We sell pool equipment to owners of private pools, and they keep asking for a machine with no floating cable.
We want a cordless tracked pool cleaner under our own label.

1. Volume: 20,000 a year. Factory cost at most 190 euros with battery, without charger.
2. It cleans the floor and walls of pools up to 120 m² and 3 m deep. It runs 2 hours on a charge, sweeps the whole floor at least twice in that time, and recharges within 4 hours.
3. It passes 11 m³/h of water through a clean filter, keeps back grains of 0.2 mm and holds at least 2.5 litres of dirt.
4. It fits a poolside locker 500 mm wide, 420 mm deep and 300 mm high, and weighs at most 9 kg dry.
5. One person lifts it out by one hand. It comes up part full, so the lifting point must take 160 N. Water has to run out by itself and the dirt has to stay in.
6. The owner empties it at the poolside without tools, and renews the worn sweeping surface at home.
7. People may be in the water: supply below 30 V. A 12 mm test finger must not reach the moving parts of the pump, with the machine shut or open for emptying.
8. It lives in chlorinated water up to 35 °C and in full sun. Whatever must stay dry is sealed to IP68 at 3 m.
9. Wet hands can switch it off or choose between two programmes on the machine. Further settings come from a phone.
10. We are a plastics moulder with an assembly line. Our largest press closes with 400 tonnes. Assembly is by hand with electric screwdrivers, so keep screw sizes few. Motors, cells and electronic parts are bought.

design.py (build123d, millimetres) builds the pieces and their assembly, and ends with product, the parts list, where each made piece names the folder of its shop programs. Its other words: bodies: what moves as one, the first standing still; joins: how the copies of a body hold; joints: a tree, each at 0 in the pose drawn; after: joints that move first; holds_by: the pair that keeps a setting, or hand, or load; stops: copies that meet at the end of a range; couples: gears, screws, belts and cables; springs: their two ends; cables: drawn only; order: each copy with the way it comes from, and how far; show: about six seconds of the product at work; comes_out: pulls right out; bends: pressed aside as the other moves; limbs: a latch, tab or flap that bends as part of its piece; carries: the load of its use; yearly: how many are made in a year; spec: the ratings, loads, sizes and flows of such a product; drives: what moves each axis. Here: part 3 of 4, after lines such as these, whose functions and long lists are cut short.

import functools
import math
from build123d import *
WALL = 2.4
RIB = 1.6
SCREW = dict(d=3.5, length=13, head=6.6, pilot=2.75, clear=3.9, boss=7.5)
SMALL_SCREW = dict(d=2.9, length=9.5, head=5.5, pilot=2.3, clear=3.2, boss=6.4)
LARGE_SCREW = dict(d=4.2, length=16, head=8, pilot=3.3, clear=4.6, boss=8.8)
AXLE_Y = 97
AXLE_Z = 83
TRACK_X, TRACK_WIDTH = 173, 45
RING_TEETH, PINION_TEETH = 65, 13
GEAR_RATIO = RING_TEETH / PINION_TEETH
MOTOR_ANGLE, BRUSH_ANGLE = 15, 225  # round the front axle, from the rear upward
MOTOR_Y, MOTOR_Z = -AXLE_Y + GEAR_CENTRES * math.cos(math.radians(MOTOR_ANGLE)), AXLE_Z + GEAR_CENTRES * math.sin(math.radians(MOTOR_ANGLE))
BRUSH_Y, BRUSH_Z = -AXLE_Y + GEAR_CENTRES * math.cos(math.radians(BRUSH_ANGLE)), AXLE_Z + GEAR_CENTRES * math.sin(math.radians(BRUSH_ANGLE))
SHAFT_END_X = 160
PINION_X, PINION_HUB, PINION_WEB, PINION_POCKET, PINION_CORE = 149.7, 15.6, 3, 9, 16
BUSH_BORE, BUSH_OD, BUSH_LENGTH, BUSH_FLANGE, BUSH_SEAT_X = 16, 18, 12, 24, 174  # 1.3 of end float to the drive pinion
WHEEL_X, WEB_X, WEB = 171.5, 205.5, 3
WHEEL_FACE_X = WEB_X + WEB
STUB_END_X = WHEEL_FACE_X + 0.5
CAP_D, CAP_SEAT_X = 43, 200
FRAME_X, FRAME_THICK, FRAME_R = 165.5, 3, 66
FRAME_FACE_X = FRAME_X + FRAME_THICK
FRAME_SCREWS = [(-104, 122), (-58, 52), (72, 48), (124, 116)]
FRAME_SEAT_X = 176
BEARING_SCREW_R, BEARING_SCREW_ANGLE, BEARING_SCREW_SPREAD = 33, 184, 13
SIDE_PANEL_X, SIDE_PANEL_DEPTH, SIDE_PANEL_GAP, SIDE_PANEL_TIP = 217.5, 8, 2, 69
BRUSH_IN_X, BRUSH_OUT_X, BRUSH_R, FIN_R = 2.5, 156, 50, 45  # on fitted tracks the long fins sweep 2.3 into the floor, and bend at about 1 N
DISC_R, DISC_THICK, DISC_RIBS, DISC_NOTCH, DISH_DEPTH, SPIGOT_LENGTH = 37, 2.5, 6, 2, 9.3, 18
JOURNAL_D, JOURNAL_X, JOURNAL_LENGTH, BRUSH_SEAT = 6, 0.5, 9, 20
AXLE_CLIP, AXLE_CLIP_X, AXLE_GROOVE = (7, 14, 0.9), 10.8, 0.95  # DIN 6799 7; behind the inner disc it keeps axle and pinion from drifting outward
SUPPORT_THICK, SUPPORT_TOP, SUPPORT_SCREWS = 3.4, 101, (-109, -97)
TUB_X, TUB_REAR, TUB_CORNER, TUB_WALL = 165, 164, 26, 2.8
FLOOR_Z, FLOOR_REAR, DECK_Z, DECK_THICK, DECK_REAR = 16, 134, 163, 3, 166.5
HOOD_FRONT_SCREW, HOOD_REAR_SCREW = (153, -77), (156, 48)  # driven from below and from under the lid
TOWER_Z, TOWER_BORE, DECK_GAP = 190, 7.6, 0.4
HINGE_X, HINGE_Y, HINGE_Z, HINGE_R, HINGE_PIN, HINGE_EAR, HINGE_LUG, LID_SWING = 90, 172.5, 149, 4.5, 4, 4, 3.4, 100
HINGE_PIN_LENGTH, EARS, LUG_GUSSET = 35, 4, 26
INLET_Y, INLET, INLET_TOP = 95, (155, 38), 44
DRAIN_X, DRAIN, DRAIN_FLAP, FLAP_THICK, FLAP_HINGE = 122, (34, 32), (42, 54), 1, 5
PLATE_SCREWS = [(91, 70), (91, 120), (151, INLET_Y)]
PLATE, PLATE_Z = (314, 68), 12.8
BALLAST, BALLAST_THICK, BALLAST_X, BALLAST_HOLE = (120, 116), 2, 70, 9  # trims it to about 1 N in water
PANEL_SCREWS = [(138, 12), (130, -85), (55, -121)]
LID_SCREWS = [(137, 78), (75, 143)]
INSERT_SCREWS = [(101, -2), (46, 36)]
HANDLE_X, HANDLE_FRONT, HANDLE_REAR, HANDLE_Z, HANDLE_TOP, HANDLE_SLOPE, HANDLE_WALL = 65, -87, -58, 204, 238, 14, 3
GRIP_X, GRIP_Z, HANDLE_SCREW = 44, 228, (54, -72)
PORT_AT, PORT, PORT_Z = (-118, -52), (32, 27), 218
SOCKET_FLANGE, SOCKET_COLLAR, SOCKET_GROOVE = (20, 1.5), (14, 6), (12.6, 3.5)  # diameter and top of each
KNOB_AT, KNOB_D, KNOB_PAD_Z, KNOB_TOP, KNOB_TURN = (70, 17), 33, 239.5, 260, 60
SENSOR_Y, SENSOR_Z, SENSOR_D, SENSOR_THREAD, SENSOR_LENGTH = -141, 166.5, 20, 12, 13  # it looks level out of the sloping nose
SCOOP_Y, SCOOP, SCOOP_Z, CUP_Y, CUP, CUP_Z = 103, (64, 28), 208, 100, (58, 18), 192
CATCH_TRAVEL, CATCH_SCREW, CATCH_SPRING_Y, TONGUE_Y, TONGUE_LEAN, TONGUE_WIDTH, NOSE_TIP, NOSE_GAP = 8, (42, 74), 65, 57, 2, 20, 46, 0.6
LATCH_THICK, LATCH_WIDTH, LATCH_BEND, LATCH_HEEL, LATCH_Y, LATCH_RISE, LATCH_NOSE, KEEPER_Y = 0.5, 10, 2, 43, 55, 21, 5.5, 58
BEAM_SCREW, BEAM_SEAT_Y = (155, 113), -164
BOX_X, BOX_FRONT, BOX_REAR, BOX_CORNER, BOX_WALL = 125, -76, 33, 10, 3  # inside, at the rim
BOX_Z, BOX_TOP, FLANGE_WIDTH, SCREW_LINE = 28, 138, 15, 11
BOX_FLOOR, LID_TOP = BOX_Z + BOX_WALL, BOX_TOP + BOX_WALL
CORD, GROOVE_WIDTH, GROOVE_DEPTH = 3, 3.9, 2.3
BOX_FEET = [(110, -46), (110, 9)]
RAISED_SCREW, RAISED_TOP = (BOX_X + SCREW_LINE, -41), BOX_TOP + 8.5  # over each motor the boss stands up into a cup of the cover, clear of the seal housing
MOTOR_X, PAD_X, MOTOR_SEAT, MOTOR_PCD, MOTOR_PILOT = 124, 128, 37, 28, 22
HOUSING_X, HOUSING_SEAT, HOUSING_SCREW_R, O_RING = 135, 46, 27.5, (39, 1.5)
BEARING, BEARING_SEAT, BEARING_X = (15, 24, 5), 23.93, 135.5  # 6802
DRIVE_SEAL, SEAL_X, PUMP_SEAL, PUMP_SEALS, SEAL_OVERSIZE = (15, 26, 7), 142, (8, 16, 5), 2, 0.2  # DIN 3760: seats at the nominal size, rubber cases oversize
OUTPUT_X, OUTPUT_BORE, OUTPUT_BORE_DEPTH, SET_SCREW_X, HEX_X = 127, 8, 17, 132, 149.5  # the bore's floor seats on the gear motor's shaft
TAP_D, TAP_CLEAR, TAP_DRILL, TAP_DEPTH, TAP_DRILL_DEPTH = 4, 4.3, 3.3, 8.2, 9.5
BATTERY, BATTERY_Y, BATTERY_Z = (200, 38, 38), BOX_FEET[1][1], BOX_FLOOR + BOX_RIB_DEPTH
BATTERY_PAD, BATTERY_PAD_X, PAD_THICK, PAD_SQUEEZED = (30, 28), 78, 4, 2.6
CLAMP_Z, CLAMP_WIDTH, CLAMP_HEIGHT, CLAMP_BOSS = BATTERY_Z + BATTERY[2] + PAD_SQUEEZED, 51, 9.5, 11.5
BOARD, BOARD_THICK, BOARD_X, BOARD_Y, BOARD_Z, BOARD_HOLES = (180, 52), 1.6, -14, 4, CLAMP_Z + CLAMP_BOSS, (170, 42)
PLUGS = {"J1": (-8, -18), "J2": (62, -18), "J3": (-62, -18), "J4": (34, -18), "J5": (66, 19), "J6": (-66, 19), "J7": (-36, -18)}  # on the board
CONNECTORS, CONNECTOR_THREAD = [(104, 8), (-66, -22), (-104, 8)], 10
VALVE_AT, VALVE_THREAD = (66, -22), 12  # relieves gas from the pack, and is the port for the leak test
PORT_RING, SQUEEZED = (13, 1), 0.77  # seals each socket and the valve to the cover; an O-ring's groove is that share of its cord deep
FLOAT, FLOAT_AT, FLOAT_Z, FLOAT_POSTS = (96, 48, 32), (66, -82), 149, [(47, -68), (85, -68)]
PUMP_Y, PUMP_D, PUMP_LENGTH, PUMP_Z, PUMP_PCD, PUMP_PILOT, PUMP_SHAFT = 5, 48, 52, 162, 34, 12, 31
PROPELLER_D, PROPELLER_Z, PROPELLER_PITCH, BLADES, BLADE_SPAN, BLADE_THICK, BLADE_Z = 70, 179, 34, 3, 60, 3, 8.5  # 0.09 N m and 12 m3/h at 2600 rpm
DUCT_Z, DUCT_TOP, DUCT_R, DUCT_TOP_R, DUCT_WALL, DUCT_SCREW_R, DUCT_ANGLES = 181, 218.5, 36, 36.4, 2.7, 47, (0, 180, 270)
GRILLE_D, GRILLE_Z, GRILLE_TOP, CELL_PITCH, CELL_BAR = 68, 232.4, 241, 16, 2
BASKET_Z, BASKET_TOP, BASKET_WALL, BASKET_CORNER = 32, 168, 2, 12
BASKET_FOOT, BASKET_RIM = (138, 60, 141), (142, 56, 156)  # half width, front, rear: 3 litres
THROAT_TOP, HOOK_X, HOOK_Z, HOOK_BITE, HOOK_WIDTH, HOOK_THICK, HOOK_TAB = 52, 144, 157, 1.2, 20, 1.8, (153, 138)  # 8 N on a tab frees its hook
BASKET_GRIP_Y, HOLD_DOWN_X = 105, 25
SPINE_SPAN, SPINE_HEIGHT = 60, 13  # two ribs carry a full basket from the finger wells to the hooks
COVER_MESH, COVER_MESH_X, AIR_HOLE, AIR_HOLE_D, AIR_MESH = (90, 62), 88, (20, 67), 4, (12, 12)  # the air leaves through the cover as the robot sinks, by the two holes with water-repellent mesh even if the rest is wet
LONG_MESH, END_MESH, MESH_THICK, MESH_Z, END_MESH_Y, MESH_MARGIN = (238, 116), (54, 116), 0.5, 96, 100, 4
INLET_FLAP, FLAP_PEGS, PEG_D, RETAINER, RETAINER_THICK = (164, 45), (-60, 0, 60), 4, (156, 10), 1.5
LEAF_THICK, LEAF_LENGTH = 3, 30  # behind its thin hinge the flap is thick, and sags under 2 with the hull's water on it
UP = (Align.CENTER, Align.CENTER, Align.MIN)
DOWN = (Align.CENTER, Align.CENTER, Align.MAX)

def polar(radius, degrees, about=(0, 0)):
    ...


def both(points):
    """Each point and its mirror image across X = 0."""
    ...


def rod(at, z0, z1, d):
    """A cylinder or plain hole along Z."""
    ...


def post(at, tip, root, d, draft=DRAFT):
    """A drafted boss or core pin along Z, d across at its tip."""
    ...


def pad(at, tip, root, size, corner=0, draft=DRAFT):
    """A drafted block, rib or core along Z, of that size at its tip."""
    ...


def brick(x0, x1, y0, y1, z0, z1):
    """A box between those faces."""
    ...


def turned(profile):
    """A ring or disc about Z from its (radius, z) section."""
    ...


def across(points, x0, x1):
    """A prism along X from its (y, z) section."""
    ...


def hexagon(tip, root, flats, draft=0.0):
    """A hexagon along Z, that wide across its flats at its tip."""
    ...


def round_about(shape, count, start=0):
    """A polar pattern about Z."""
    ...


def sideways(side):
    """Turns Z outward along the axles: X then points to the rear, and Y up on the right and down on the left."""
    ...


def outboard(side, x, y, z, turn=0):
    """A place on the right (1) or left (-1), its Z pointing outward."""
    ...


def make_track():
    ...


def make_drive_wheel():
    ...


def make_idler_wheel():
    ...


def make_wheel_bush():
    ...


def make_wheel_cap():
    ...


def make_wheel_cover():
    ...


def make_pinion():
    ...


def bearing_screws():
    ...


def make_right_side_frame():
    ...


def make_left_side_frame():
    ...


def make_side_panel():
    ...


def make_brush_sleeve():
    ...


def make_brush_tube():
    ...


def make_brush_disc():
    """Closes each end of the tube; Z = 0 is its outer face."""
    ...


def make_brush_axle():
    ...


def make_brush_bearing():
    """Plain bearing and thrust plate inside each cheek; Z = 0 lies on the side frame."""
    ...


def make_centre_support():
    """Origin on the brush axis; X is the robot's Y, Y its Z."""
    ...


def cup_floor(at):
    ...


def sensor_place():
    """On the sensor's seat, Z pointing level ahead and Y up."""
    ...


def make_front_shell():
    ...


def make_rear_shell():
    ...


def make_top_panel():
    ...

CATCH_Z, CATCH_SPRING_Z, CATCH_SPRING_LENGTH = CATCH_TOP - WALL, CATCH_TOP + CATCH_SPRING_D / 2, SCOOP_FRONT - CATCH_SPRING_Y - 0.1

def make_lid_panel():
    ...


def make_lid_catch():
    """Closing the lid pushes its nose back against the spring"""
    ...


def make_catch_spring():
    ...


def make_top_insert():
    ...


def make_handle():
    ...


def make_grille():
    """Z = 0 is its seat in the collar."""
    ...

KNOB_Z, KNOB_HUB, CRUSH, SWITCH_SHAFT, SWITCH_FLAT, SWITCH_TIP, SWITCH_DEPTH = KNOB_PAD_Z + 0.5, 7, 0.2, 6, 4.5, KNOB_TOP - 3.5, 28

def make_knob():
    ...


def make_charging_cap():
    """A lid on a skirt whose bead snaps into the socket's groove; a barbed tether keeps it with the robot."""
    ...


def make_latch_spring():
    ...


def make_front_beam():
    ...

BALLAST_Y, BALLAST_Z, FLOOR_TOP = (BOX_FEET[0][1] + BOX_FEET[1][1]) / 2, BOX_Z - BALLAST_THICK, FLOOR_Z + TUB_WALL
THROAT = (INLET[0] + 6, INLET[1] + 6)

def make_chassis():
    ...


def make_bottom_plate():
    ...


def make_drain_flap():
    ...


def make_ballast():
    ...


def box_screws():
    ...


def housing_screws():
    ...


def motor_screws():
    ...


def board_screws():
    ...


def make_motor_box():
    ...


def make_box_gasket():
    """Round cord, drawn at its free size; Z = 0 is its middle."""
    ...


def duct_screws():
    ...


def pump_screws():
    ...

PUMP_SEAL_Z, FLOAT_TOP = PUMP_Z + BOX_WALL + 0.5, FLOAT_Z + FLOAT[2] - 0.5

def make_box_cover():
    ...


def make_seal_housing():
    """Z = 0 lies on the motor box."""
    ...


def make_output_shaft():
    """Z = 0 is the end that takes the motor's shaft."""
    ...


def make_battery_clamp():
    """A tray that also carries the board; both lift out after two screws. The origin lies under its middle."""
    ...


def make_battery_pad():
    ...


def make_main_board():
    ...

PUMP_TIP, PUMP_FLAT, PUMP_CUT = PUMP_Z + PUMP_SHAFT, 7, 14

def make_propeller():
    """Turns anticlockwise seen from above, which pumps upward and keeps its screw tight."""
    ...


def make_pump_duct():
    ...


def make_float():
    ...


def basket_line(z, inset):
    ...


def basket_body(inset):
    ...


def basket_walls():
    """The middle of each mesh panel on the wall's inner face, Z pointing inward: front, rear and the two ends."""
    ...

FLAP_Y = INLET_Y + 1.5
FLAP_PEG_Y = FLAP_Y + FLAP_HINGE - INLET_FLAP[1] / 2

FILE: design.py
@functools.cache
def make_basket():
    with BuildPart() as basket:
        add(basket_body(0))
        add(basket_body(BASKET_WALL), mode=Mode.SUBTRACT)
        add(pad((0, INLET_Y), THROAT_TOP, BASKET_Z + 1, [s + 2 * BASKET_WALL for s in THROAT], 6))
        add([*(post((x, FLAP_PEG_Y), THROAT_TOP + 3, THROAT_TOP, PEG_D) for x in FLAP_PEGS), *(brick(side * (BASKET_RIM[0] - 1.5), side * HOOK_X, END_MESH_Y - HOOK_WIDTH / 2 - 2, END_MESH_Y + HOOK_WIDTH / 2 + 2, HOOK_Z - WALL, HOOK_Z) for side in (1, -1))])
        add(pad((0, INLET_Y), THROAT_TOP - BASKET_WALL, BASKET_Z, THROAT, 4), mode=Mode.SUBTRACT)
        windows = [pad((0, INLET_Y + 5.5), THROAT_TOP, THROAT_TOP - 3, (INLET[0], INLET[1] - 8), 4)]
        for wall, (mesh, columns) in zip(basket_walls(), [(LONG_MESH, 5), (LONG_MESH, 5), (END_MESH, 1), (END_MESH, 1)]):
            pitch = [(mesh[0] - MESH_MARGIN) / columns, (mesh[1] - MESH_MARGIN) / 2]
            windows += [wall * pad((pitch[0] * (i - (columns - 1) / 2), pitch[1] * j), 0.5, -BASKET_WALL - 0.5, [p - 5.5 for p in pitch], 4, 8) for i in range(columns) for j in (-0.5, 0.5)]
        add(windows, mode=Mode.SUBTRACT)
    return basket.part


def mesh_panel(size):
    with BuildPart() as panel:
        with BuildSketch():
            RectangleRounded(*size, 3)
        extrude(amount=MESH_THICK)
    return panel.part


def make_long_mesh():
    return mesh_panel(LONG_MESH)


def make_end_mesh():
    return mesh_panel(END_MESH)


def make_cover_mesh():
    return mesh_panel(COVER_MESH)


def make_air_mesh():
    return mesh_panel(AIR_MESH)


def inlet_pegs():
    return [(x, FLAP_PEG_Y - FLAP_Y) for x in FLAP_PEGS]


@functools.cache
def make_inlet_flap():
    with BuildPart() as flap:
        with BuildSketch():
            RectangleRounded(*INLET_FLAP, 4)
            with Locations(*inlet_pegs()):
                Circle(PEG_D / 2 - 0.15, mode=Mode.SUBTRACT)
        extrude(amount=FLAP_THICK)
        add(pad((0, (INLET_FLAP[1] - LEAF_LENGTH) / 2), LEAF_THICK, FLAP_THICK, (INLET_FLAP[0] - 1, LEAF_LENGTH - 1), 4, 10))
    return flap.part


@functools.cache
def make_flap_retainer():
    """Holds the inlet flap's edge down; welded to the basket's pegs."""
    with BuildPart() as strip:
        with BuildSketch():
            RectangleRounded(*RETAINER, 3)
            with Locations(*[(x, 0) for x in FLAP_PEGS]):
                Circle(PEG_D / 2 + 0.05, mode=Mode.SUBTRACT)
        extrude(amount=RETAINER_THICK)
    return strip.part


def finger_wells(grow):
    return [pad((0, BASKET_GRIP_Y + way * 17), BASKET_TOP - 16 - grow, BASKET_TOP + BASKET_WALL, (70 + 2 * grow, 22 + 2 * grow), 6 + grow, 2) for way in (1, -1)]


def cover_hook(side):
    """A square hook under the basket's ledge; its arm runs on as a tab that a finger pulls outward."""
    inner, barb, (tip_x, tip_z) = HOOK_X + 0.2, HOOK_Z - WALL - 0.1, HOOK_TAB
    section = [(inner, BASKET_TOP + 1), (inner, barb), (HOOK_X - HOOK_BITE, barb), (HOOK_X - HOOK_BITE, barb - 0.8), (inner + 0.2, barb - 4.5), (tip_x, tip_z), (tip_x + 1.6, tip_z + 1),
               (inner + HOOK_THICK + 0.2, barb - 3.5), (inner + HOOK_THICK, BASKET_TOP + 1)]
    return Pos(0, END_MESH_Y) * across(section, -HOOK_WIDTH / 2, HOOK_WIDTH / 2).rotate(Axis.Z, -90 * side)


@functools.cache
def make_basket_cover():
    top, reach = BASKET_TOP + BASKET_WALL, BASKET_RIM[0] - 1
    spine = across([(-reach, top), (-reach, top + 4), (-60, top + SPINE_HEIGHT), (60, top + SPINE_HEIGHT), (reach, top + 4), (reach, top)], -2, 2).rotate(Axis.Z, 90)
    with BuildPart() as cover:
        with BuildSketch(Plane.XY.offset(BASKET_TOP)):
            add(Pos(0, 0, -BASKET_TOP) * basket_line(BASKET_TOP, 0))
            with Locations((0, END_MESH_Y)):
                Rectangle(2 * (HOOK_X + 0.2 + HOOK_THICK), HOOK_WIDTH)
            with Locations(*both([(COVER_MESH_X, BASKET_GRIP_Y)])), GridLocations((COVER_MESH[0] - MESH_MARGIN) / 2, 0, 2, 1):
                RectangleRounded(COVER_MESH[0] / 2 - 2 * MESH_MARGIN, COVER_MESH[1] - 2.5 * MESH_MARGIN, 4, mode=Mode.SUBTRACT)
            with Locations(*both([AIR_HOLE])):
                Circle(AIR_HOLE_D / 2, mode=Mode.SUBTRACT)
        extrude(amount=BASKET_WALL)
        extrude(basket_line(BASKET_TOP, BASKET_WALL + 0.5) - basket_line(BASKET_TOP, BASKET_WALL + 0.5 + RIB), 3, dir=(0, 0, -1))
        add([*finger_wells(BASKET_WALL), cover_hook(1), cover_hook(-1)])
        with Locations((0, BASKET_GRIP_Y)), GridLocations(0, SPINE_SPAN, 1, 2):
            add(spine & pad((0, 0), top + SPINE_HEIGHT, top, (2 * reach - 1, RIB)))
        add(finger_wells(0), mode=Mode.SUBTRACT)
    return cover.part


# ======== Bought parts

def pan_head(d, head, high, length, point):
    """A cross-recessed screw; its origin is under the head."""
    with BuildPart() as screw:
        add(turned([(0, -length), (d / 2 - point[0], -length), (d / 2, point[1] - length), (d / 2, 0), (head / 2, 0), (head / 2, 0.55 * high), (0.33 * head, high), (0, high)]))
        add(round_about(brick(-0.26 * head, 0.26 * head, -0.06 * head, 0.06 * head, 0.4 * high, high), 4)[:2], mode=Mode.SUBTRACT)
    return screw.part


@functools.cache
def tapping_screw(d, length, head, **_):
    return pan_head(d, head, 0.83 * d, length, (0.4 * d, 0.8 * d))


def make_shaft_screw():
    return pan_head(TAP_D, 8, 3.1, 10, (0.45, 0.48))  # ISO 7045 M4 x 10


def make_motor_screw():
    return pan_head(3, 5.6, 2.4, 10, (0.35, 0.36))  # ISO 7045 M3 x 10


def make_sealing_screw():
    return pan_head(3, 6.4, 2.4, 8, (0.35, 0.36))


def make_set_screw():
    with BuildPart() as screw:
        add(turned([(0, -4), (1.55, -4), (2, -3.5), (2, 0), (0, 0)]))
        add(hexagon(-1.5, 0, 2), mode=Mode.SUBTRACT)
    return screw.part


def ring(bore, outside, width):
    with BuildPart() as part:
        Cylinder(outside / 2, width, align=UP)
        Cylinder(bore / 2, width, align=UP, mode=Mode.SUBTRACT)
    return part.part


def thin_nut(thread, flats, high):
    with BuildPart() as nut:
        add(hexagon(high, 0, flats))
        Cylinder(thread / 2, high, align=UP, mode=Mode.SUBTRACT)
    return nut.part


def make_hinge_pin():
    with BuildPart() as pin:
        Cylinder(HINGE_PIN / 2, HINGE_PIN_LENGTH)
        chamfer(pin.edges().filter_by(GeomType.CIRCLE), 0.4)
    return pin.part


def make_axle_clip():
    with BuildPart() as clip_ring:
        with BuildSketch():
            Circle(AXLE_CLIP[1] / 2)
            Circle(AXLE_CLIP[0] / 2, mode=Mode.SUBTRACT)
            Polygon((0, -2.92), (2, -2.92), (8, -4.5), (8, 4.5), (2, 2.92), (0, 2.92), align=None, mode=Mode.SUBTRACT)
        extrude(amount=AXLE_CLIP[2])
    return clip_ring.part


def o_ring(bore, thick):
    with BuildPart() as cord:
        Torus((bore + thick) / 2, thick / 2)
    return cord.part


def make_pinion_bush():
    r, low = BUSH_OD / 2, 1 - BUSH_LENGTH
    with BuildPart() as bush:
        add(turned([(BUSH_BORE / 2, low), (r - 0.45, low), (r, low + 0.8), (r, 0), (BUSH_FLANGE / 2, 0), (BUSH_FLANGE / 2, 1), (BUSH_BORE / 2 + 0.3, 1), (BUSH_BORE / 2, 0.7)]))
    return bush.part


def lip_seal(shaft, outside, width):
    """The dry side lies on Z = 0; the sprung lip faces the water."""
    r, room = shaft / 2, (outside + SEAL_OVERSIZE - shaft) / 2
    case = [(0.93, 0), (1, 0.1), (1, 0.9), (0.93, 1), (0.76, 1), (0.72, 0.95), (0.72, 0.28)]
    lip = [(0.3, 0.28), (0.25, 0.42), (0.3, 0.56), (0.3, 0.76), (0.36, 0.8), (0.36, 0.88), (0.3, 0.95), (0.23, 0.95), (0, 0.72), (0.205, 0.28), (0.22, 0)]
    with BuildPart() as seal:
        add(turned([*((r + a * room, b * width) for a, b in case), *((r + a * min(width, 1.4 * room), b * width) for a, b in lip)]))
    return seal.part


GEARBOX_D, GEARBOX_LENGTH, CAN_LENGTH, ENCODER_LENGTH, MOTOR_SHAFT, MOTOR_FLAT, MOTOR_CUT = 36, 33, 57, 14, 20, 7, 15


def make_gearbox():
    with BuildPart() as box:
        Cylinder(GEARBOX_D / 2, GEARBOX_LENGTH, align=DOWN)
        chamfer(box.edges().filter_by(GeomType.CIRCLE), 0.4)
        Cylinder(MOTOR_PILOT / 2, 2.5, align=UP)
        add([rod((0, 0), -7, 3, OUTPUT_BORE + 0.2), *(rod(at, -7, 0, 3) for at in motor_screws())], mode=Mode.SUBTRACT)
    return box.part


def make_drive_motor():
    end = -GEARBOX_LENGTH - CAN_LENGTH
    with BuildPart() as motor:
        add(rod((0, 0), end, -GEARBOX_LENGTH, GEARBOX_D - 0.2))
        fillet(motor.edges().group_by(Axis.Z)[0], 1)
        add(rod((0, 0), end - ENCODER_LENGTH, end, 32.2))  # encoder under its cap
        with Locations((0, -7.2, end - ENCODER_LENGTH - 2)):
            Box(15, 5, 5)  # six-way plug
    return motor.part


def d_shaft(d, low, tip, flat, cut):
    """Its tip is chamfered and its flat runs out in a ramp, so that a seal's lip passes unharmed."""
    with BuildPart() as shaft:
        add(turned([(0, low), (d / 2, low), (d / 2, tip - 0.8), (d / 2 - 0.8, tip), (0, tip)]))
        add(across([(flat - d / 2, tip), (flat - d / 2, tip - cut), (d / 2, tip - cut - 2), (d / 2, tip)], -d, d).rotate(Axis.Z, -90), mode=Mode.SUBTRACT)
    return shaft.part


def make_gearbox_shaft():
    return d_shaft(OUTPUT_BORE, -7, MOTOR_SHAFT, MOTOR_FLAT, MOTOR_CUT)


def make_pump_motor():
    with BuildPart() as motor:
        Cylinder(PUMP_D / 2, PUMP_LENGTH, align=DOWN)
        chamfer(motor.edges().filter_by(GeomType.CIRCLE), 1)
        Cylinder(PUMP_PILOT / 2, 1.5, align=UP)
        add([rod((0, 0), 3 - PUMP_LENGTH, 2, PUMP_SEAL[0] + 0.1), *(rod((x, y - PUMP_Y), -6, 0, 3) for x, y in pump_screws())], mode=Mode.SUBTRACT)
    return motor.part


def make_pump_rotor():
    with BuildPart() as rotor:
        add(d_shaft(PUMP_SEAL[0], 3 - PUMP_LENGTH, PUMP_SHAFT, PUMP_FLAT, PUMP_CUT))
        add(rod((0, 0), PUMP_SHAFT - 9, PUMP_SHAFT, TAP_D), mode=Mode.SUBTRACT)
    return rotor.part


def make_battery():
    with BuildPart() as pack:
        Box(*BATTERY, align=UP)
        fillet(pack.edges().filter_by(Axis.X), 8)
    return pack.part


PLUG_Z, PLUG_LENGTH = BOX_TOP + 1.5, 32

def port_groove():
    return ring(PORT_RING[0] - 0.3, PORT_RING[0] + 2.5 * PORT_RING[1], SQUEEZED * PORT_RING[1])


def make_box_socket():
    """M8, fitted from inside with its lead and board plug; Z = 0 is the flange's sealing face."""
    r = CONNECTOR_THREAD / 2
    with BuildPart() as socket:
        add(turned([(0, -7), (4.5, -7), (4.5, -2), (8.5, -2), (8.5, 0), (r, 0), (r, 7.6), (r - 0.4, 8), (4, 8), (4, 1), (2.7, 1), (2.7, 7.5), (0, 7.5)]))
        add(port_groove().mirror(Plane.XY), mode=Mode.SUBTRACT)
    return socket.part


def make_lead_plug():
    """M8, moulded on its lead; at 10 across it passes the holes and nuts of sensor and charging socket."""
    with BuildPart() as plug_body:
        add(turned([(2.8, 0), (3.6, 0), (4, 0.4), (4, 6.5), (5, 6.5), (5, 13), (4.5, 13), (4.5, 24), (3, PLUG_LENGTH), (0, PLUG_LENGTH), (0, 6.5), (2.8, 6.5)]))
    return plug_body.part


def make_relief_valve():
    with BuildPart() as valve:
        add([hexagon(3, 0, 17), turned([(0, -9), (VALVE_THREAD / 2 - 0.7, -9), (VALVE_THREAD / 2, -8.3), (VALVE_THREAD / 2, 3), (8, 3), (8, 6), (6.5, 7.5), (0, 7.5)])])
        add([rod((0, 0), -9, 0, 6), port_groove()], mode=Mode.SUBTRACT)
    return valve.part


def make_sensor():
    with BuildPart() as sensor:
        add(turned([(0, -SENSOR_LENGTH), (SENSOR_THREAD / 2, -SENSOR_LENGTH), (SENSOR_THREAD / 2, 0), (SENSOR_D / 2, 0), (SENSOR_D / 2, 5), (SENSOR_D / 2 - 1.5, 6.8), (5.5, 7.6), (5, 7.2), (3, 8.2), (0, 8.6)]))
    return sensor.part


def make_charging_socket():
    """The charger's keyed plug pushes in without a nut. Potted, with its lead moulded on behind."""
    (flange, seat), (collar, top), (groove, lip) = ((d / 2, z) for d, z in (SOCKET_FLANGE, SOCKET_COLLAR, SOCKET_GROOVE))
    with BuildPart() as socket:
        add(turned([(0, -18), (6, -18), (6, -9), (8, -9), (8, 0), (flange, 0), (flange, seat), (groove, seat), (groove, lip), (collar, lip), (collar, top - 1), (collar - 0.7, top), (5, top), (5, -3), (0, -3)]))
        add([*(rod(at, -3, 4, 1.5) for at in both([(2.2, 0)])), brick(-0.8, 0.8, 3.8, 5.5, -3, top - 0.5)])
    return socket.part


def make_mode_switch():
    """Its terminals are potted in its cup, and its lead leaves through a moulded boot."""
    with BuildPart() as switch:
        add([turned([(0, -SWITCH_DEPTH), (3, -SWITCH_DEPTH), (4.5, -21), (12, -21), (13, -20), (13, 0), (0, 0)]), rod((0, 0), 0, 6, 10), rod((10.5, 0), 0, 1.8, 2.8)])
        add(rod((0, 0), -6, 6, SWITCH_SHAFT + 0.1), mode=Mode.SUBTRACT)
    return switch.part


def make_switch_shaft():
    return d_shaft(SWITCH_SHAFT, -6, SWITCH_TIP - KNOB_PAD_Z + 3, SWITCH_FLAT, 11)


# ======== Assembly. Right is +X, as seen from the front; copy 1 of a pair is the right one.

SIDES = (1, -1)
TOOTH = 360 / PINION_TEETH
MOTOR_TURN = MOTOR_ANGLE * (1 - GEAR_RATIO) - TOOTH  # the pinions as they mesh with the ring gear
BRUSH_TURN = BRUSH_ANGLE * (1 - GEAR_RATIO) % 360
SLEEVE_X, SLEEVE_TURN = BRUSH_IN_X + DISC_THICK, 270  # a short fin points down
FLIP = Rot(180, 0, 0)


def at_axles(x, ys=(-AXLE_Y, AXLE_Y)):
    return [outboard(side, x, y, AXLE_Z) for y in ys for side in SIDES]


def at_motors(x, turn=0):
    return [outboard(side, x, MOTOR_Y, MOTOR_Z, turn) for side in SIDES]


def at_brushes(x, turn=BRUSH_TURN):
    return [outboard(side, x, BRUSH_Y, BRUSH_Z, turn) for side in SIDES]


def from_above(points, z):
    return [Pos(*at, z) for at in points]


def from_below(points, z):
    return [Pos(*at, z(at) if callable(z) else z) * FLIP for at in points]


if __name__ == "__main__":
    screw, small_screw, large_screw = (tapping_screw(**size) for size in (SCREW, SMALL_SCREW, LARGE_SCREW))
    shaft_screw, under_cup = make_shaft_screw(), lambda at: cup_floor(at) - WALL
    knob_place, pump_place = Pos(*KNOB_AT, KNOB_PAD_Z - 3), Pos(0, PUMP_Y, PUMP_Z)
    assembly = Compound(children=[
        Location() * make_chassis(),  # Chassis-1
        Location() * make_bottom_plate(),  # Bottom plate-1
        *[Pos(side * DRAIN_X, INLET_Y, FLOOR_Z - FLAP_THICK) * make_drain_flap() for side in SIDES],  # Drain flap
        *[place * screw for place in from_below(both(PLATE_SCREWS), PLATE_Z)],  # Plate screw
        *[Pos(side * BALLAST_X, BALLAST_Y, BALLAST_Z) * Rot(0, 0, 90 - 90 * side) * make_ballast() for side in SIDES],  # Ballast
        outboard(1, FRAME_X, 0, 0) * make_right_side_frame(),  # Right side frame-1
        outboard(-1, FRAME_X, 0, 0) * make_left_side_frame(),  # Left side frame-1
        *[outboard(side, FRAME_SEAT_X + WALL, y, z) * screw for side in SIDES for y, z in FRAME_SCREWS],  # Frame screw
        Location() * make_front_beam(),  # Front beam-1
        *[Pos(x, BEAM_SEAT_Y, z) * Rot(90, 0, 0) * screw for x, z in both([BEAM_SCREW])],  # Beam screw
        *[Pos(side * SIDE_PANEL_X, 0, AXLE_Z) * Rot(0, 0, 90 - 90 * side) * sideways(1) * make_side_panel() for side in SIDES],  # Side panel

        *[place * make_track() for place in at_axles(TRACK_X, [0])],  # Track
        *[place * make_drive_wheel() for place in at_axles(WHEEL_X, [-AXLE_Y])],  # Drive wheel
        *[place * make_idler_wheel() for place in at_axles(WHEEL_X, [AXLE_Y])],  # Idler wheel
        *[place * make_wheel_bush() for place in at_axles(FRAME_FACE_X)],  # Wheel bush
        *[place * make_wheel_cap() for place in at_axles(STUB_END_X)],  # Wheel cap
        *[place * large_screw for place in at_axles(CAP_SEAT_X + 3)],  # Axle screw
        *[place * make_wheel_cover() for place in at_axles(WHEEL_FACE_X)],  # Wheel cover
        *[place * make_pinion() for place in at_motors(PINION_X, MOTOR_TURN) + at_brushes(PINION_X)],  # Pinion
        *[place * shaft_screw for place in at_motors(SHAFT_END_X + PINION_WEB) + at_brushes(SHAFT_END_X + PINION_WEB)],  # Pinion screw
        *[place * make_pinion_bush() for place in at_motors(BUSH_SEAT_X)],  # Pinion bush

        outboard(1, 0, BRUSH_Y, BRUSH_Z) * make_centre_support(),  # Centre support-1
        *[place * screw for place in from_above([(0, y) for y in SUPPORT_SCREWS], SUPPORT_TOP + TUB_WALL)],  # Support screw
        *[place * make_brush_axle() for place in at_brushes(JOURNAL_X)],  # Brush axle
        *[place * make_axle_clip() for place in at_brushes(AXLE_CLIP_X + AXLE_GROOVE - AXLE_CLIP[2])],  # Axle clip
        *[place * make_brush_tube() for place in at_brushes(SLEEVE_X, SLEEVE_TURN)],  # Brush tube
        *[place * make_brush_sleeve() for place in at_brushes(SLEEVE_X, SLEEVE_TURN)],  # Brush sleeve
        *[place * make_brush_disc() for place in at_brushes(BRUSH_IN_X) + [end * FLIP for end in at_brushes(BRUSH_OUT_X)]],  # Brush disc
        *[place * make_brush_bearing() for place in at_brushes(FRAME_X, BEARING_SCREW_ANGLE)],  # Brush bearing
        *[outboard(side, FRAME_FACE_X, y, z) * small_screw for side in SIDES for y, z in bearing_screws()],  # Cheek screw

        Location() * make_motor_box(),  # Motor box-1
        *[place * large_screw for place in from_below(both(BOX_FEET), BALLAST_Z - TUB_WALL)],  # Foot screw
        Pos(0, BATTERY_Y, BATTERY_Z) * make_battery(),  # Battery-1
        *[Pos(side * BATTERY_PAD_X, BATTERY_Y, CLAMP_Z - PAD_THICK) * make_battery_pad() for side in SIDES],  # Battery pad
        Pos(0, BOARD_Y, CLAMP_Z) * make_battery_clamp(),  # Battery clamp-1
        *[place * screw for place in from_above(both(BOX_FEET[1:]), CLAMP_Z + WALL)],  # Clamp screw
        Pos(BOARD_X, BOARD_Y, BOARD_Z) * make_main_board(),  # Main board-1
        *[Pos(x + BOARD_X, y + BOARD_Y, BOARD_Z + BOARD_THICK) * small_screw for x, y in board_screws()],  # Board screw
        *[place * make_gearbox() for place in at_motors(MOTOR_X)],  # Gearbox
        *[place * make_drive_motor() for place in at_motors(MOTOR_X)],  # Drive motor
        *[place * make_gearbox_shaft() for place in at_motors(MOTOR_X, MOTOR_TURN)],  # Gearbox shaft
        *[place * Pos(*at) * make_motor_screw() for place in at_motors(PAD_X) for at in motor_screws()],  # Motor screw
        *[place * make_output_shaft() for place in at_motors(OUTPUT_X, MOTOR_TURN)],  # Output shaft
        *[place * Pos(MOTOR_FLAT - OUTPUT_BORE / 2 + 4, 0, 0) * Rot(0, 90, 0) * make_set_screw() for place in at_motors(SET_SCREW_X, MOTOR_TURN)],  # Set screw
        *[place * make_seal_housing() for place in at_motors(PAD_X)],  # Seal housing
        *[place * o_ring(*O_RING) for place in at_motors(PAD_X + SQUEEZED * O_RING[1] / 2)],  # O-ring
        *[place * ring(19.6, *BEARING[1:]) for place in at_motors(BEARING_X)],  # Bearing outer ring
        *[place * ring(BEARING[0], 17.9, BEARING[2]) for place in at_motors(BEARING_X)],  # Bearing inner ring
        *[place * lip_seal(*DRIVE_SEAL) for place in at_motors(SEAL_X)],  # Drive seal
        *[place * Pos(*at) * small_screw for place in at_motors(HOUSING_X + WALL + 0.2) for at in housing_screws()],  # Housing screw
        Pos(0, 0, BOX_TOP - GROOVE_DEPTH / 2) * make_box_gasket(),  # Box gasket-1
        Location() * make_box_cover(),  # Box cover-1
        *[place * screw for place in from_above(box_screws(), LID_TOP) + from_above(both([RAISED_SCREW]), RAISED_TOP + BOX_WALL)],  # Box screw
        Pos(*CONNECTORS[0], BOX_TOP) * make_box_socket(),  # Switch connector-1
        Pos(*CONNECTORS[1], BOX_TOP) * make_box_socket(),  # Sensor connector-1
        Pos(*CONNECTORS[2], BOX_TOP) * make_box_socket(),  # Charging connector-1
        *[place * thin_nut(CONNECTOR_THREAD, 12, 2.5) for place in from_above(CONNECTORS, LID_TOP)],  # Connector nut
        Pos(*CONNECTORS[0], PLUG_Z) * make_lead_plug(),  # Switch plug-1
        Pos(*CONNECTORS[1], PLUG_Z) * make_lead_plug(),  # Sensor plug-1
        Pos(*CONNECTORS[2], PLUG_Z) * make_lead_plug(),  # Charging plug-1
        *[place * o_ring(*PORT_RING) for place in from_above(CONNECTORS, BOX_TOP - SQUEEZED * PORT_RING[1] / 2) + from_above([VALVE_AT], LID_TOP + SQUEEZED * PORT_RING[1] / 2)],  # Port O-ring
        Pos(*VALVE_AT, LID_TOP) * make_relief_valve(),  # Relief valve-1
        Pos(*VALVE_AT, BOX_TOP) * FLIP * thin_nut(VALVE_THREAD, 17, 4),  # Valve nut-1
        pump_place * make_pump_motor(),  # Pump motor-1
        pump_place * make_pump_rotor(),  # Pump rotor-1
        *[place * make_sealing_screw() for place in from_above(pump_screws(), PUMP_Z + BOX_WALL)],  # Sealing screw
        *[Pos(0, PUMP_Y, PUMP_SEAL_Z + k * PUMP_SEAL[2]) * lip_seal(*PUMP_SEAL) for k in range(PUMP_SEALS)],  # Pump seal
        Pos(0, PUMP_Y, PROPELLER_Z) * make_propeller(),  # Propeller-1
        Pos(0, PUMP_Y, PUMP_TIP + 3) * shaft_screw,  # Propeller screw-1
        Pos(0, PUMP_Y, DUCT_Z) * make_pump_duct(),  # Pump duct-1
        *[place * screw for place in from_above(duct_screws(), DUCT_Z + WALL)],  # Duct screw
        *[place * make_float() for place in from_above(both([FLOAT_AT]), FLOAT_Z)],  # Float
        *[place * ring(4.3, 12, 1) for place in from_above(both(FLOAT_POSTS), FLOAT_TOP)],  # Float washer
        *[place * screw for place in from_above(both(FLOAT_POSTS), FLOAT_TOP + 1)],  # Float screw

        Location() * make_front_shell(),  # Front shell-1
        Location() * make_top_panel(),  # Top panel-1
        *[place * screw for place in from_below(both(PANEL_SCREWS), under_cup)],  # Panel screw
        Location() * make_top_insert(),  # Top insert-1
        *[place * screw for place in from_below(both(INSERT_SCREWS), under_cup)],  # Insert screw
        Location() * make_handle(),  # Handle-1
        *[place * large_screw for place in from_below(both([HANDLE_SCREW]), HANDLE_Z - WALL)],  # Handle screw
        Pos(0, PUMP_Y, GRILLE_Z) * make_grille(),  # Grille-1
        knob_place * make_mode_switch(),  # Mode switch-1
        knob_place * make_switch_shaft(),  # Switch shaft-1
        Pos(*KNOB_AT, KNOB_PAD_Z) * thin_nut(10, 14, 2.4),  # Switch nut-1
        Pos(*KNOB_AT, KNOB_Z) * make_knob(),  # Knob-1
        Pos(*PORT_AT, PORT_Z) * make_charging_socket(),  # Charging socket-1
        Pos(*PORT_AT, PORT_Z - WALL) * FLIP * thin_nut(16, 19, 3),  # Socket nut-1
        Pos(*PORT_AT, PORT_Z) * make_charging_cap(),  # Charging cap-1
        sensor_place() * make_sensor(),  # Sensor-1
        sensor_place() * Pos(0, 0, -WALL) * Rot(0, 0, 30) * FLIP * thin_nut(SENSOR_THREAD, 15, 3),  # Sensor nut-1
        *[place * screw for place in from_below(both([HOOD_FRONT_SCREW]), TOWER_Z - WALL) + from_above(both([HOOD_REAR_SCREW]), DECK_Z + WALL + LATCH_THICK)],  # Hood screw
        *[Pos(side * HOOD_REAR_SCREW[0], LATCH_HEEL, DECK_Z + WALL) * make_latch_spring() for side in SIDES],  # Latch spring

        Location() * make_rear_shell(),  # Rear shell-1
        Location() * make_lid_panel(),  # Lid panel-1
        *[place * screw for place in from_below(both(LID_SCREWS), under_cup)],  # Lid screw
        *[outboard(side, HINGE_X, HINGE_Y, HINGE_Z) * make_hinge_pin() for side in SIDES],  # Hinge pin
        Location() * make_lid_catch(),  # Lid catch-1
        Pos(0, CATCH_SPRING_Y, CATCH_SPRING_Z) * Rot(-90, 0, 0) * make_catch_spring(),  # Catch spring-1
        *[place * ring(4.3, 12, 1) for place in from_below(both([CATCH_SCREW]), CATCH_Z - 0.2)],  # Catch washer
        *[place * screw for place in from_below(both([CATCH_SCREW]), CATCH_Z - 1.2)],  # Catch screw

        Location() * make_basket(),  # Basket-1
        *[wall * make_long_mesh() for wall in basket_walls()[:2]],  # Long mesh
        *[wall * make_end_mesh() for wall in basket_walls()[2:]],  # End mesh
        Pos(0, FLAP_Y, THROAT_TOP) * make_inlet_flap(),  # Inlet flap-1
        Pos(0, FLAP_PEG_Y, THROAT_TOP + FLAP_THICK) * make_flap_retainer(),  # Flap retainer-1
        Location() * make_basket_cover(),  # Basket cover-1
        *[place * make_cover_mesh() for place in from_below(both([(COVER_MESH_X, BASKET_GRIP_Y)]), BASKET_TOP)],  # Cover mesh
        *[place * make_air_mesh() for place in from_below(both([AIR_HOLE]), BASKET_TOP)],  # Air mesh
    ])


# ======== Product

def copies(name, *numbers):
    return [f"{name}-{k}" for k in numbers]


def every(name, count):
    return copies(name, *range(1, count + 1))


def made(name, material, finish, **more):
    return {name: {"folder": name.lower().replace(" ", "_"), "material": material, "finish": finish, **more}}


def screws(standard, *names):
    return {f"{name} screw": {"bought": standard, "material": "stainless steel 316", "finish": "stainless steel"} for name in names}


def thread(male, d, pitch, z0, z1, at=(0, 0)):
    return {"male": male, "d": d, "pitch": pitch, "from": [*at, z0], "to": [*at, z1]}


def unit(name, material, finish, grams, *threads):
    return {"bought": name, "material": material, "finish": finish, "grams": grams, **({"threads": list(threads)} if threads else {})}


def locked(name, grams, d, pitch, length):
    return unit(f"{name}, stainless, with locking patch", "stainless steel 316", "stainless steel", grams, thread(True, d, pitch, 0, -length))


def put(names, way=None, travel=30):
    return {"put": [names] if isinstance(names, str) else names, **({"from": list(way), "travel": travel} if way else {})}


def hinge(name, at, axis=(1, 0, 0), **more):
    return {"name": name, "type": "hinge", "on": "chassis", "moves": name, "at": list(at), "axis": list(axis), **more}


def flap(name, copy, size, middle, way, swing):
    root = 2 * FLAP_HINGE + 1.5 - size[1] / 2
    return {"name": name, "of": copy, "box": [[-size[0], root, -1], [size[0], size[1], LEAF_THICK + 1]], "at": [middle[0], middle[1] + root, middle[2]], "axis": [way, 0, 0], "range": [0, swing]}


BLUE, GREY, DARK, BLACK, PALE = "#0c74dc plastic", "#bfc2cb plastic", "#2e2f35 plastic", "#17181b plastic", "#c9d6e2 plastic"
GEAR_MOTOR = "planetary gear motor 36 mm, 24 V, 200 rpm, 0.9 N m, encoder"
PUMP_MOTOR = "brushless motor 48 mm, 24 V, 40 W, 3400 rpm, 0.12 N m"
ROTARY_SWITCH = "sealed rotary switch, 2 poles, 3 positions with detents, M10 bush, 30 V 0.15 A, IP68, potted with lead"
CODINGS = {"Switch": "B, 5 pins", "Sensor": "A, 4 pins", "Charging": "A, 3 pins"}
SHAFT_SCREW = locked("pan head screw M4x10, ISO 7045", 1.8, TAP_D, 0.7, 10)
PENNY_WASHER = unit("large or penny washer ISO7093 M4, 12 x 1, stainless", "stainless steel 316", "stainless steel", 0.77)
ABOVE, BELOW, FRONT, REAR, RIGHT, LEFT = (0, 0, 1), (0, 0, -1), (0, -1, 0), (0, 1, 0), (1, 0, 0), (-1, 0, 0)
HANDS = [(1, "right", 1), (2, "left", -1)]  # copy, name, side
BOARD_TOP = BOARD_Z + BOARD_THICK


def gear_motor_steps(k, side):
    out, fours = (side, 0, 0), range(4 * k - 3, 4 * k + 1)
    return [{"put": [f"Gearbox-{k}", f"Drive motor-{k}", f"Gearbox shaft-{k}"], "path": [[-side * (MOTOR_SHAFT + 0.5), 0, 0], [0, 0, 70]]},
            put(copies("Motor screw", *fours), out), put(f"Output shaft-{k}", out), put(f"Set screw-{k}", (0, *polar(1, MOTOR_TURN))),
            {"group": f"seal housing {k}", "steps": [put(f"Seal housing-{k}"), put([f"Bearing outer ring-{k}", f"Bearing inner ring-{k}"], (-side, 0, 0)), put(f"Drive seal-{k}", out), put(f"O-ring-{k}", (-side, 0, 0))]},
            put(f"@seal housing {k}", out, 45), put(copies("Housing screw", *fours), out)]


def brush_steps(k, hand, side):
    out, inward, frame = (side, 0, 0), (-side, 0, 0), f"{hand.capitalize()} side frame-1"
    return [{"group": f"{hand} brush", "steps": [put(f"Brush axle-{k}"), put(f"Brush disc-{k}", inward), put(f"Axle clip-{k}", (0, *polar(-1, BRUSH_TURN)), 4),
                                                 put(f"Brush tube-{k}", out, 160), put(f"Brush disc-{k + 2}", out), {"put": [f"Brush sleeve-{k}"], "in_place": "wound"}]},
            put(f"@{hand} brush", out, 190),
            {"group": f"{hand} frame", "steps": [put(frame), put(f"Pinion bush-{k}", out, 50), put(f"Brush bearing-{k}", inward), put(copies("Cheek screw", 2 * k - 1, 2 * k), out, 55)]},
            put(f"@{hand} frame", out, 40), put(copies("Frame screw", *range(4 * k - 3, 4 * k + 1)), out, 50),
            put(copies("Pinion", k, k + 2), out, 70), put(copies("Pinion screw", k, k + 2), out, 60)]


def track_steps(k, side):
    out = (side, 0, 0)
    return [put(copies("Wheel bush", k, k + 2), out, 50), put(f"Idler wheel-{k}", out, 50), put(f"Track-{k}", out, 50), put(f"Drive wheel-{k}", out, 60),
            put(copies("Wheel cap", k, k + 2), out), put(copies("Axle screw", k, k + 2), out, 40), put(f"Side panel-{k}", out), put(copies("Wheel cover", k, k + 2), out)]


def cable(d, *points):
    return {"d": d, "finish": "black rubber", "through": [["chassis", list(at), list(way)] for at, way in points]}


def plug(name):
    return (PLUGS[name][0] + BOARD_X, PLUGS[name][1] + BOARD_Y, BOARD_TOP), BELOW


def to_connector(k):
    return (*CONNECTORS[k], PLUG_Z + PLUG_LENGTH), BELOW


def from_connector(k):
    return (*CONNECTORS[k], BOX_TOP - 7), BELOW


def encoder(side):
    return (side * (MOTOR_X - GEARBOX_LENGTH - CAN_LENGTH - ENCODER_LENGTH - 2), MOTOR_Y + 7.5, MOTOR_Z - side * 7.2), REAR


product = {
    "name": "Cordless tracked pool cleaner",
    "yearly": 20000,
    "pieces": {
        **made("Chassis", "ASA", DARK), **made("Bottom plate", "ABS", DARK), **made("Front beam", "ASA", DARK),
        **made("Right side frame", "ASA", DARK), **made("Left side frame", "ASA", DARK), **made("Side panel", "ASA", GREY),
        **made("Drain flap", "silicone", "black rubber"), **made("Ballast", "stainless steel 316", "stainless steel"),
        **made("Track", "rubber EPDM", "black rubber"), **made("Drive wheel", "acetal (POM)", BLACK), **made("Idler wheel", "acetal (POM)", BLACK),
        **made("Wheel bush", "HDPE", "white plastic"), **made("Wheel cap", "acetal (POM)", BLACK), **made("Wheel cover", "ASA", GREY), **made("Pinion", "acetal (POM)", "white plastic"),
        **made("Centre support", "acetal (POM)", PALE), **made("Brush bearing", "HDPE", BLACK), **made("Brush disc", "ABS", PALE),
        **made("Brush tube", "ABS", BLACK), **made("Brush sleeve", "rubber EPDM", "black rubber"),
        **made("Brush axle", "stainless steel 316", "stainless steel"), **made("Output shaft", "stainless steel 316", "stainless steel"),
        **made("Motor box", "PC-ABS", DARK), **made("Box cover", "PC-ABS", DARK), **made("Seal housing", "PC-ABS", DARK), **made("Box gasket", "silicone", "white rubber"),
        **made("Battery clamp", "ABS", BLACK), **made("Battery pad", "foam", "dark grey foam"), **made("Main board", "FR4", "green"),
        **made("Propeller", "PP-GF30", BLACK), **made("Pump duct", "ABS", BLACK), **made("Float", "foam", "white foam"),  # the floats are rigid closed-cell foam, the battery pads soft
        **made("Front shell", "ASA", BLUE), **made("Rear shell", "ASA", BLUE), **made("Top panel", "ASA", "#d5d3d8 plastic"), **made("Lid panel", "ASA", "#d5d3d8 plastic"),
        **made("Top insert", "ASA", BLACK), **made("Handle", "PP-GF30", BLACK), **made("Grille", "ASA", BLUE), **made("Knob", "ABS", "chrome"),
        **made("Charging cap", "silicone", "#2f86dc rubber"), **made("Latch spring", "stainless spring steel 301", "stainless steel", flexible=True),
        **made("Lid catch", "acetal (POM)", "#d5d3d8 plastic"), **made("Catch spring", "stainless steel 304", "stainless steel"),
        **made("Basket", "PP", "light grey plastic"), **made("Basket cover", "PP", "light grey plastic"), **made("Inlet flap", "silicone", "black rubber"), **made("Flap retainer", "PP", "light grey plastic"),
        **made("Long mesh", "fabric", "white fabric"), **made("End mesh", "fabric", "white fabric"), **made("Cover mesh", "fabric", "white fabric"),  # woven polypropylene of 180 micron, drawn as plain sheets
        **made("Air mesh", "fabric", "white fabric"),  # the same, with a water-repellent finish

        **screws("TAPPING 3.5x13", "Plate", "Frame", "Beam", "Support", "Clamp", "Box", "Duct", "Float", "Panel", "Insert", "Hood", "Lid", "Catch"),
        **screws("TAPPING 2.9x9.5", "Cheek", "Board", "Housing"), **screws("TAPPING 4.2x16", "Axle", "Foot", "Handle"),
        "Pinion screw": SHAFT_SCREW, "Propeller screw": SHAFT_SCREW,
        "Motor screw": locked("pan head screw M3x10, ISO 7045", 0.8, 3, 0.5, 10), "Set screw": locked("set screw M4x4, ISO 4026", 0.3, 4, 0.7, 4),
        "Sealing screw": unit("sealing screw M3x8, pan head with O-ring", "stainless steel 316", "stainless steel", 0.9, thread(True, 3, 0.5, 0, -8)),
        "Float washer": PENNY_WASHER, "Catch washer": PENNY_WASHER, "Axle clip": {"bought": "DIN6799 7", "material": "stainless steel 316", "finish": "stainless steel"},
        "Hinge pin": unit("grooved pin 4 x 35, ISO 8740, stainless", "stainless steel 316", "stainless steel", 3.5),
        "Pinion bush": unit("flanged plain bush 16 x 18 x 12, flange 24, plastic", "filled pa6 with solid lubricant", "dark grey plastic", 1.22),
        "O-ring": {"bought": "ORING 39x1.5"}, "Port O-ring": {"bought": "ORING 13x1"}, "Bearing outer ring": {"bought": "BEARING 6802"}, "Bearing inner ring": {"bought": "BEARING 6802"},
        "Drive seal": unit("rotary shaft seal 15 x 26 x 7, type A, nbr, stainless spring", "rubber", "black rubber", 5.5),
        "Pump seal": unit("rotary shaft seal 8 x 16 x 5, type A, fkm, stainless spring", "rubber", "black rubber", 1.7),
        "Gearbox": unit(GEAR_MOTOR, "steel and zinc", "steel", 151.8, *(thread(False, 3, 0.5, 0, -7, at) for at in motor_screws())),
        "Drive motor": unit(GEAR_MOTOR, "zinc steel", "grey zinc steel", 227), "Gearbox shaft": unit(GEAR_MOTOR, "steel C45", "steel", 11),
        "Pump motor": unit(PUMP_MOTOR, "steel and copper", "grey zinc steel", 330, *(thread(False, 3, 0.5, 0, -6, (x, y - PUMP_Y)) for x, y in pump_screws())),
        "Pump rotor": unit(PUMP_MOTOR, "stainless steel 316", "stainless steel", 30, thread(False, TAP_D, 0.7, PUMP_SHAFT, PUMP_SHAFT - 9)),
        "Battery": unit("lithium-ion battery pack 6S2P 18650, 22.2 V, 6 Ah, with protection board and thermistor", "lithium cells", "blue plastic", 620),
        **{f"{name} connector": unit(f"circular connector M8 {coding}, panel, rear mount, 30 V, 3 A, IP68, with lead", "stainless steel 316", "stainless steel", 7,
                                     thread(True, CONNECTOR_THREAD, 0.75, 0, 8), thread(False, 8, 1, 8, 1)) for name, coding in CODINGS.items()},
        **{f"{name} plug": unit(f"circular plug M8 {coding}, moulded on its lead, 30 V, 3 A, IP68", "stainless steel and tpu", "black plastic", 5, thread(True, 8, 1, 0, 6.5)) for name, coding in CODINGS.items()},
        "Connector nut": unit("thin panel nut M10x0.75, hexagon 12, stainless", "stainless steel 316", "stainless steel", 0.9, thread(False, CONNECTOR_THREAD, 0.75, 0, 2.5)),
        "Relief valve": unit("pressure relief valve M12x1.5, one way, opens at 0.15 bar, IP68", "pa6", "black plastic", 3, thread(True, VALVE_THREAD, 1.5, 0, -9)),
        "Valve nut": unit("thin panel nut M12x1.5, hexagon 17, 4 thick, nylon", "pa6", "black plastic", 0.6, thread(False, VALVE_THREAD, 1.5, 0, 4)),
        "Mode switch": unit(ROTARY_SWITCH, "pa6", "black plastic", 18, thread(True, 10, 0.75, 0.5, 6)), "Switch shaft": unit(ROTARY_SWITCH, "stainless steel 316", "stainless steel", 4),
        "Switch nut": unit("thin panel nut M10x0.75, hexagon 14, stainless", "stainless steel 316", "stainless steel", 1.8, thread(False, 10, 0.75, 0, 2.4)),
        "Charging socket": unit("push-in charging socket M16, 2 gilded pins, keyed, 30 V, 3 A, IP68, potted with lead", "pbt", "black plastic", 8, thread(True, 16, 1.5, 0, -9)),
        "Socket nut": unit("thin panel nut M16x1.5, hexagon 19, 3 thick, nylon", "pa6", "black plastic", 0.5, thread(False, 16, 1.5, 0, 3)),
        "Sensor nut": unit("thin panel nut M12x1, hexagon 15, 3 thick, nylon", "pa6", "black plastic", 0.3, thread(False, SENSOR_THREAD, 1, 0, 3)),
        "Sensor": unit("underwater ultrasonic distance sensor M12, 3.3 V, 15 mA, IP68, with lead", "pbt", "#0b0b0d plastic", 7, thread(True, SENSOR_THREAD, 1, 0, -SENSOR_LENGTH)),
    },
    "bodies": {
        "chassis": ["Chassis-1"],
        **{f"{hand} wheel": [f"Drive wheel-{k}", f"Wheel cover-{k}"] for k, hand, _ in HANDS},
        **{f"{hand} idler": [f"Idler wheel-{k}", f"Wheel cover-{k + 2}"] for k, hand, _ in HANDS},
        **{f"{hand} pinion": [f"{name}-{k}" for name in ("Pinion", "Pinion screw", "Output shaft", "Set screw", "Gearbox shaft", "Bearing inner ring")] for k, hand, _ in HANDS},
        **{f"{hand} brush": [f"Brush axle-{k}", f"Axle clip-{k}", f"Brush tube-{k}", f"Brush sleeve-{k}", *copies("Brush disc", k, k + 2), f"Pinion-{k + 2}", f"Pinion screw-{k + 2}"] for k, hand, _ in HANDS},
        "propeller": ["Propeller-1", "Pump rotor-1", "Propeller screw-1"],
        "knob": ["Knob-1", "Switch shaft-1"],
        "lid": ["Rear shell-1", "Lid panel-1", *every("Lid screw", 4), *every("Hinge pin", 2), "Catch spring-1", *every("Catch washer", 2), *every("Catch screw", 2)],
        "catch": ["Lid catch-1"],
        "basket": ["Basket-1", "Basket cover-1", "Inlet flap-1", "Flap retainer-1", *every("Long mesh", 2), *every("End mesh", 2), *every("Cover mesh", 2), *every("Air mesh", 2)],
    },
    "joins": [
        *[join for k, hand, _ in HANDS for join in (
            [f"Wheel cover-{k}", f"Drive wheel-{k}", "snap"], [f"Wheel cover-{k + 2}", f"Idler wheel-{k}", "snap"],
            [f"Side panel-{k}", f"{hand.capitalize()} side frame-1", "snap"], [f"Pinion bush-{k}", f"{hand.capitalize()} side frame-1", "press"],
            [f"Brush disc-{k}", f"Brush tube-{k}", "glue"], [f"Brush disc-{k + 2}", f"Brush tube-{k}", "glue"], [f"Brush sleeve-{k}", f"Brush tube-{k}", "snap"],
            [f"Bearing outer ring-{k}", f"Seal housing-{k}", "press"], [f"Bearing inner ring-{k}", f"Output shaft-{k}", "press"], [f"Drive seal-{k}", f"Seal housing-{k}", "press"],
            [f"Hinge pin-{k}", "Rear shell-1", "press"], [f"Long mesh-{k}", "Basket-1", "weld"], [f"End mesh-{k}", "Basket-1", "weld"], [f"Cover mesh-{k}", "Basket cover-1", "weld"], [f"Air mesh-{k}", "Basket cover-1", "weld"])],
        *([seal, "Box cover-1", "press"] for seal in every("Pump seal", PUMP_SEALS)), ["Grille-1", "Top insert-1", "snap"], ["Knob-1", "Switch shaft-1", "press"], ["Charging cap-1", "Charging socket-1", "snap"],
        *([cushion, "Battery clamp-1", "glue"] for cushion in every("Battery pad", 2)), ["Basket cover-1", "Basket-1", "snap"], ["Inlet flap-1", "Basket-1", "press"], ["Flap retainer-1", "Basket-1", "weld"],
    ],

    "joints": [
        *[hinge(f"{hand} {name}", (side * WHEEL_X, y, z)) for _, hand, side in HANDS
          for name, y, z in (("wheel", -AXLE_Y, AXLE_Z), ("idler", AXLE_Y, AXLE_Z), ("pinion", MOTOR_Y, MOTOR_Z), ("brush", BRUSH_Y, BRUSH_Z))],
        hinge("propeller", (0, PUMP_Y, PROPELLER_Z), ABOVE),
        hinge("knob", (*KNOB_AT, KNOB_Z), BELOW, range=[0, KNOB_TURN], holds_by=["Switch shaft-1", "Mode switch-1"]),
        hinge("lid", (0, HINGE_Y, HINGE_Z), (-1, 0, 0), range=[0, LID_SWING], holds_by=["Lid catch-1", "Pump duct-1"], after={"catch": CATCH_TRAVEL}),  # the two latch springs take up the catch's play
        {"name": "catch", "type": "slide", "on": "lid", "moves": "catch", "at": [0, CUP_Y, CATCH_Z], "axis": list(REAR), "range": [0, CATCH_TRAVEL]},
        {"name": "basket", "type": "slide", "on": "chassis", "moves": "basket", "at": [0, INLET_Y, BASKET_Z], "axis": list(ABOVE), "range": [0, 230], "comes_out": True, "holds_by": "hand", "after": {"lid": LID_SWING}},
    ],
    "stops": [{"joint": "lid", "at": LID_SWING, "between": ["Rear shell-1", "Chassis-1"]}, {"joint": "lid", "at": 0, "between": ["Rear shell-1", "Chassis-1"]}, {"joint": "basket", "at": 0, "between": ["Basket-1", "Chassis-1"]},
              *({"joint": "catch", "at": end, "between": ["Lid catch-1", "Lid panel-1"]} for end in (0, CATCH_TRAVEL))],
    "springs": [{"copy": "Catch spring-1", "from": ["catch", [0, CATCH_SPRING_Y, CATCH_SPRING_Z]], "to": ["lid", [0, CATCH_SPRING_Y + CATCH_SPRING_LENGTH, CATCH_SPRING_Z]]}],
    "couples": [couple for k, hand, _ in HANDS for couple in (
        {"follows": f"{hand} pinion", "drive": f"{hand} wheel", "ratio": GEAR_RATIO, "between": [f"Pinion-{k}", f"Drive wheel-{k}"]},
        {"follows": f"{hand} brush", "drive": f"{hand} wheel", "ratio": GEAR_RATIO, "between": [f"Pinion-{k + 2}", f"Drive wheel-{k}"]},
        {"follows": f"{hand} idler", "drive": f"{hand} wheel", "between": [f"Idler wheel-{k}", f"Drive wheel-{k}"], "belt": f"Track-{k}"})],
    "limbs": [flap("inlet valve", "Inlet flap-1", INLET_FLAP, (0, FLAP_Y, THROAT_TOP + FLAP_THICK / 2), 1, 55),  # the pump's flow lifts it
              *(flap(f"{hand} drain", f"Drain flap-{k}", DRAIN_FLAP, (side * DRAIN_X, INLET_Y, FLOOR_Z - FLAP_THICK / 2), -1, 15) for k, hand, side in HANDS)],  # they drop as it is lifted out
    "bends": [[spring, "Rear shell-1"] for spring in every("Latch spring", 2)],
    "drives": [*({"joint": f"{hand} wheel", "by": [f"Gearbox-{k}", f"Gearbox shaft-{k}"], "rated": 3.6, "peak": 5.7, "speed": 144, "brake": False} for k, hand, _ in HANDS),
               {"joint": "propeller", "by": ["Pump motor-1", "Pump rotor-1"], "rated": 0.12, "peak": 0.13, "speed": 15600, "brake": False}],  # governed to 2600 rpm, where propeller and seals take 0.11 N m
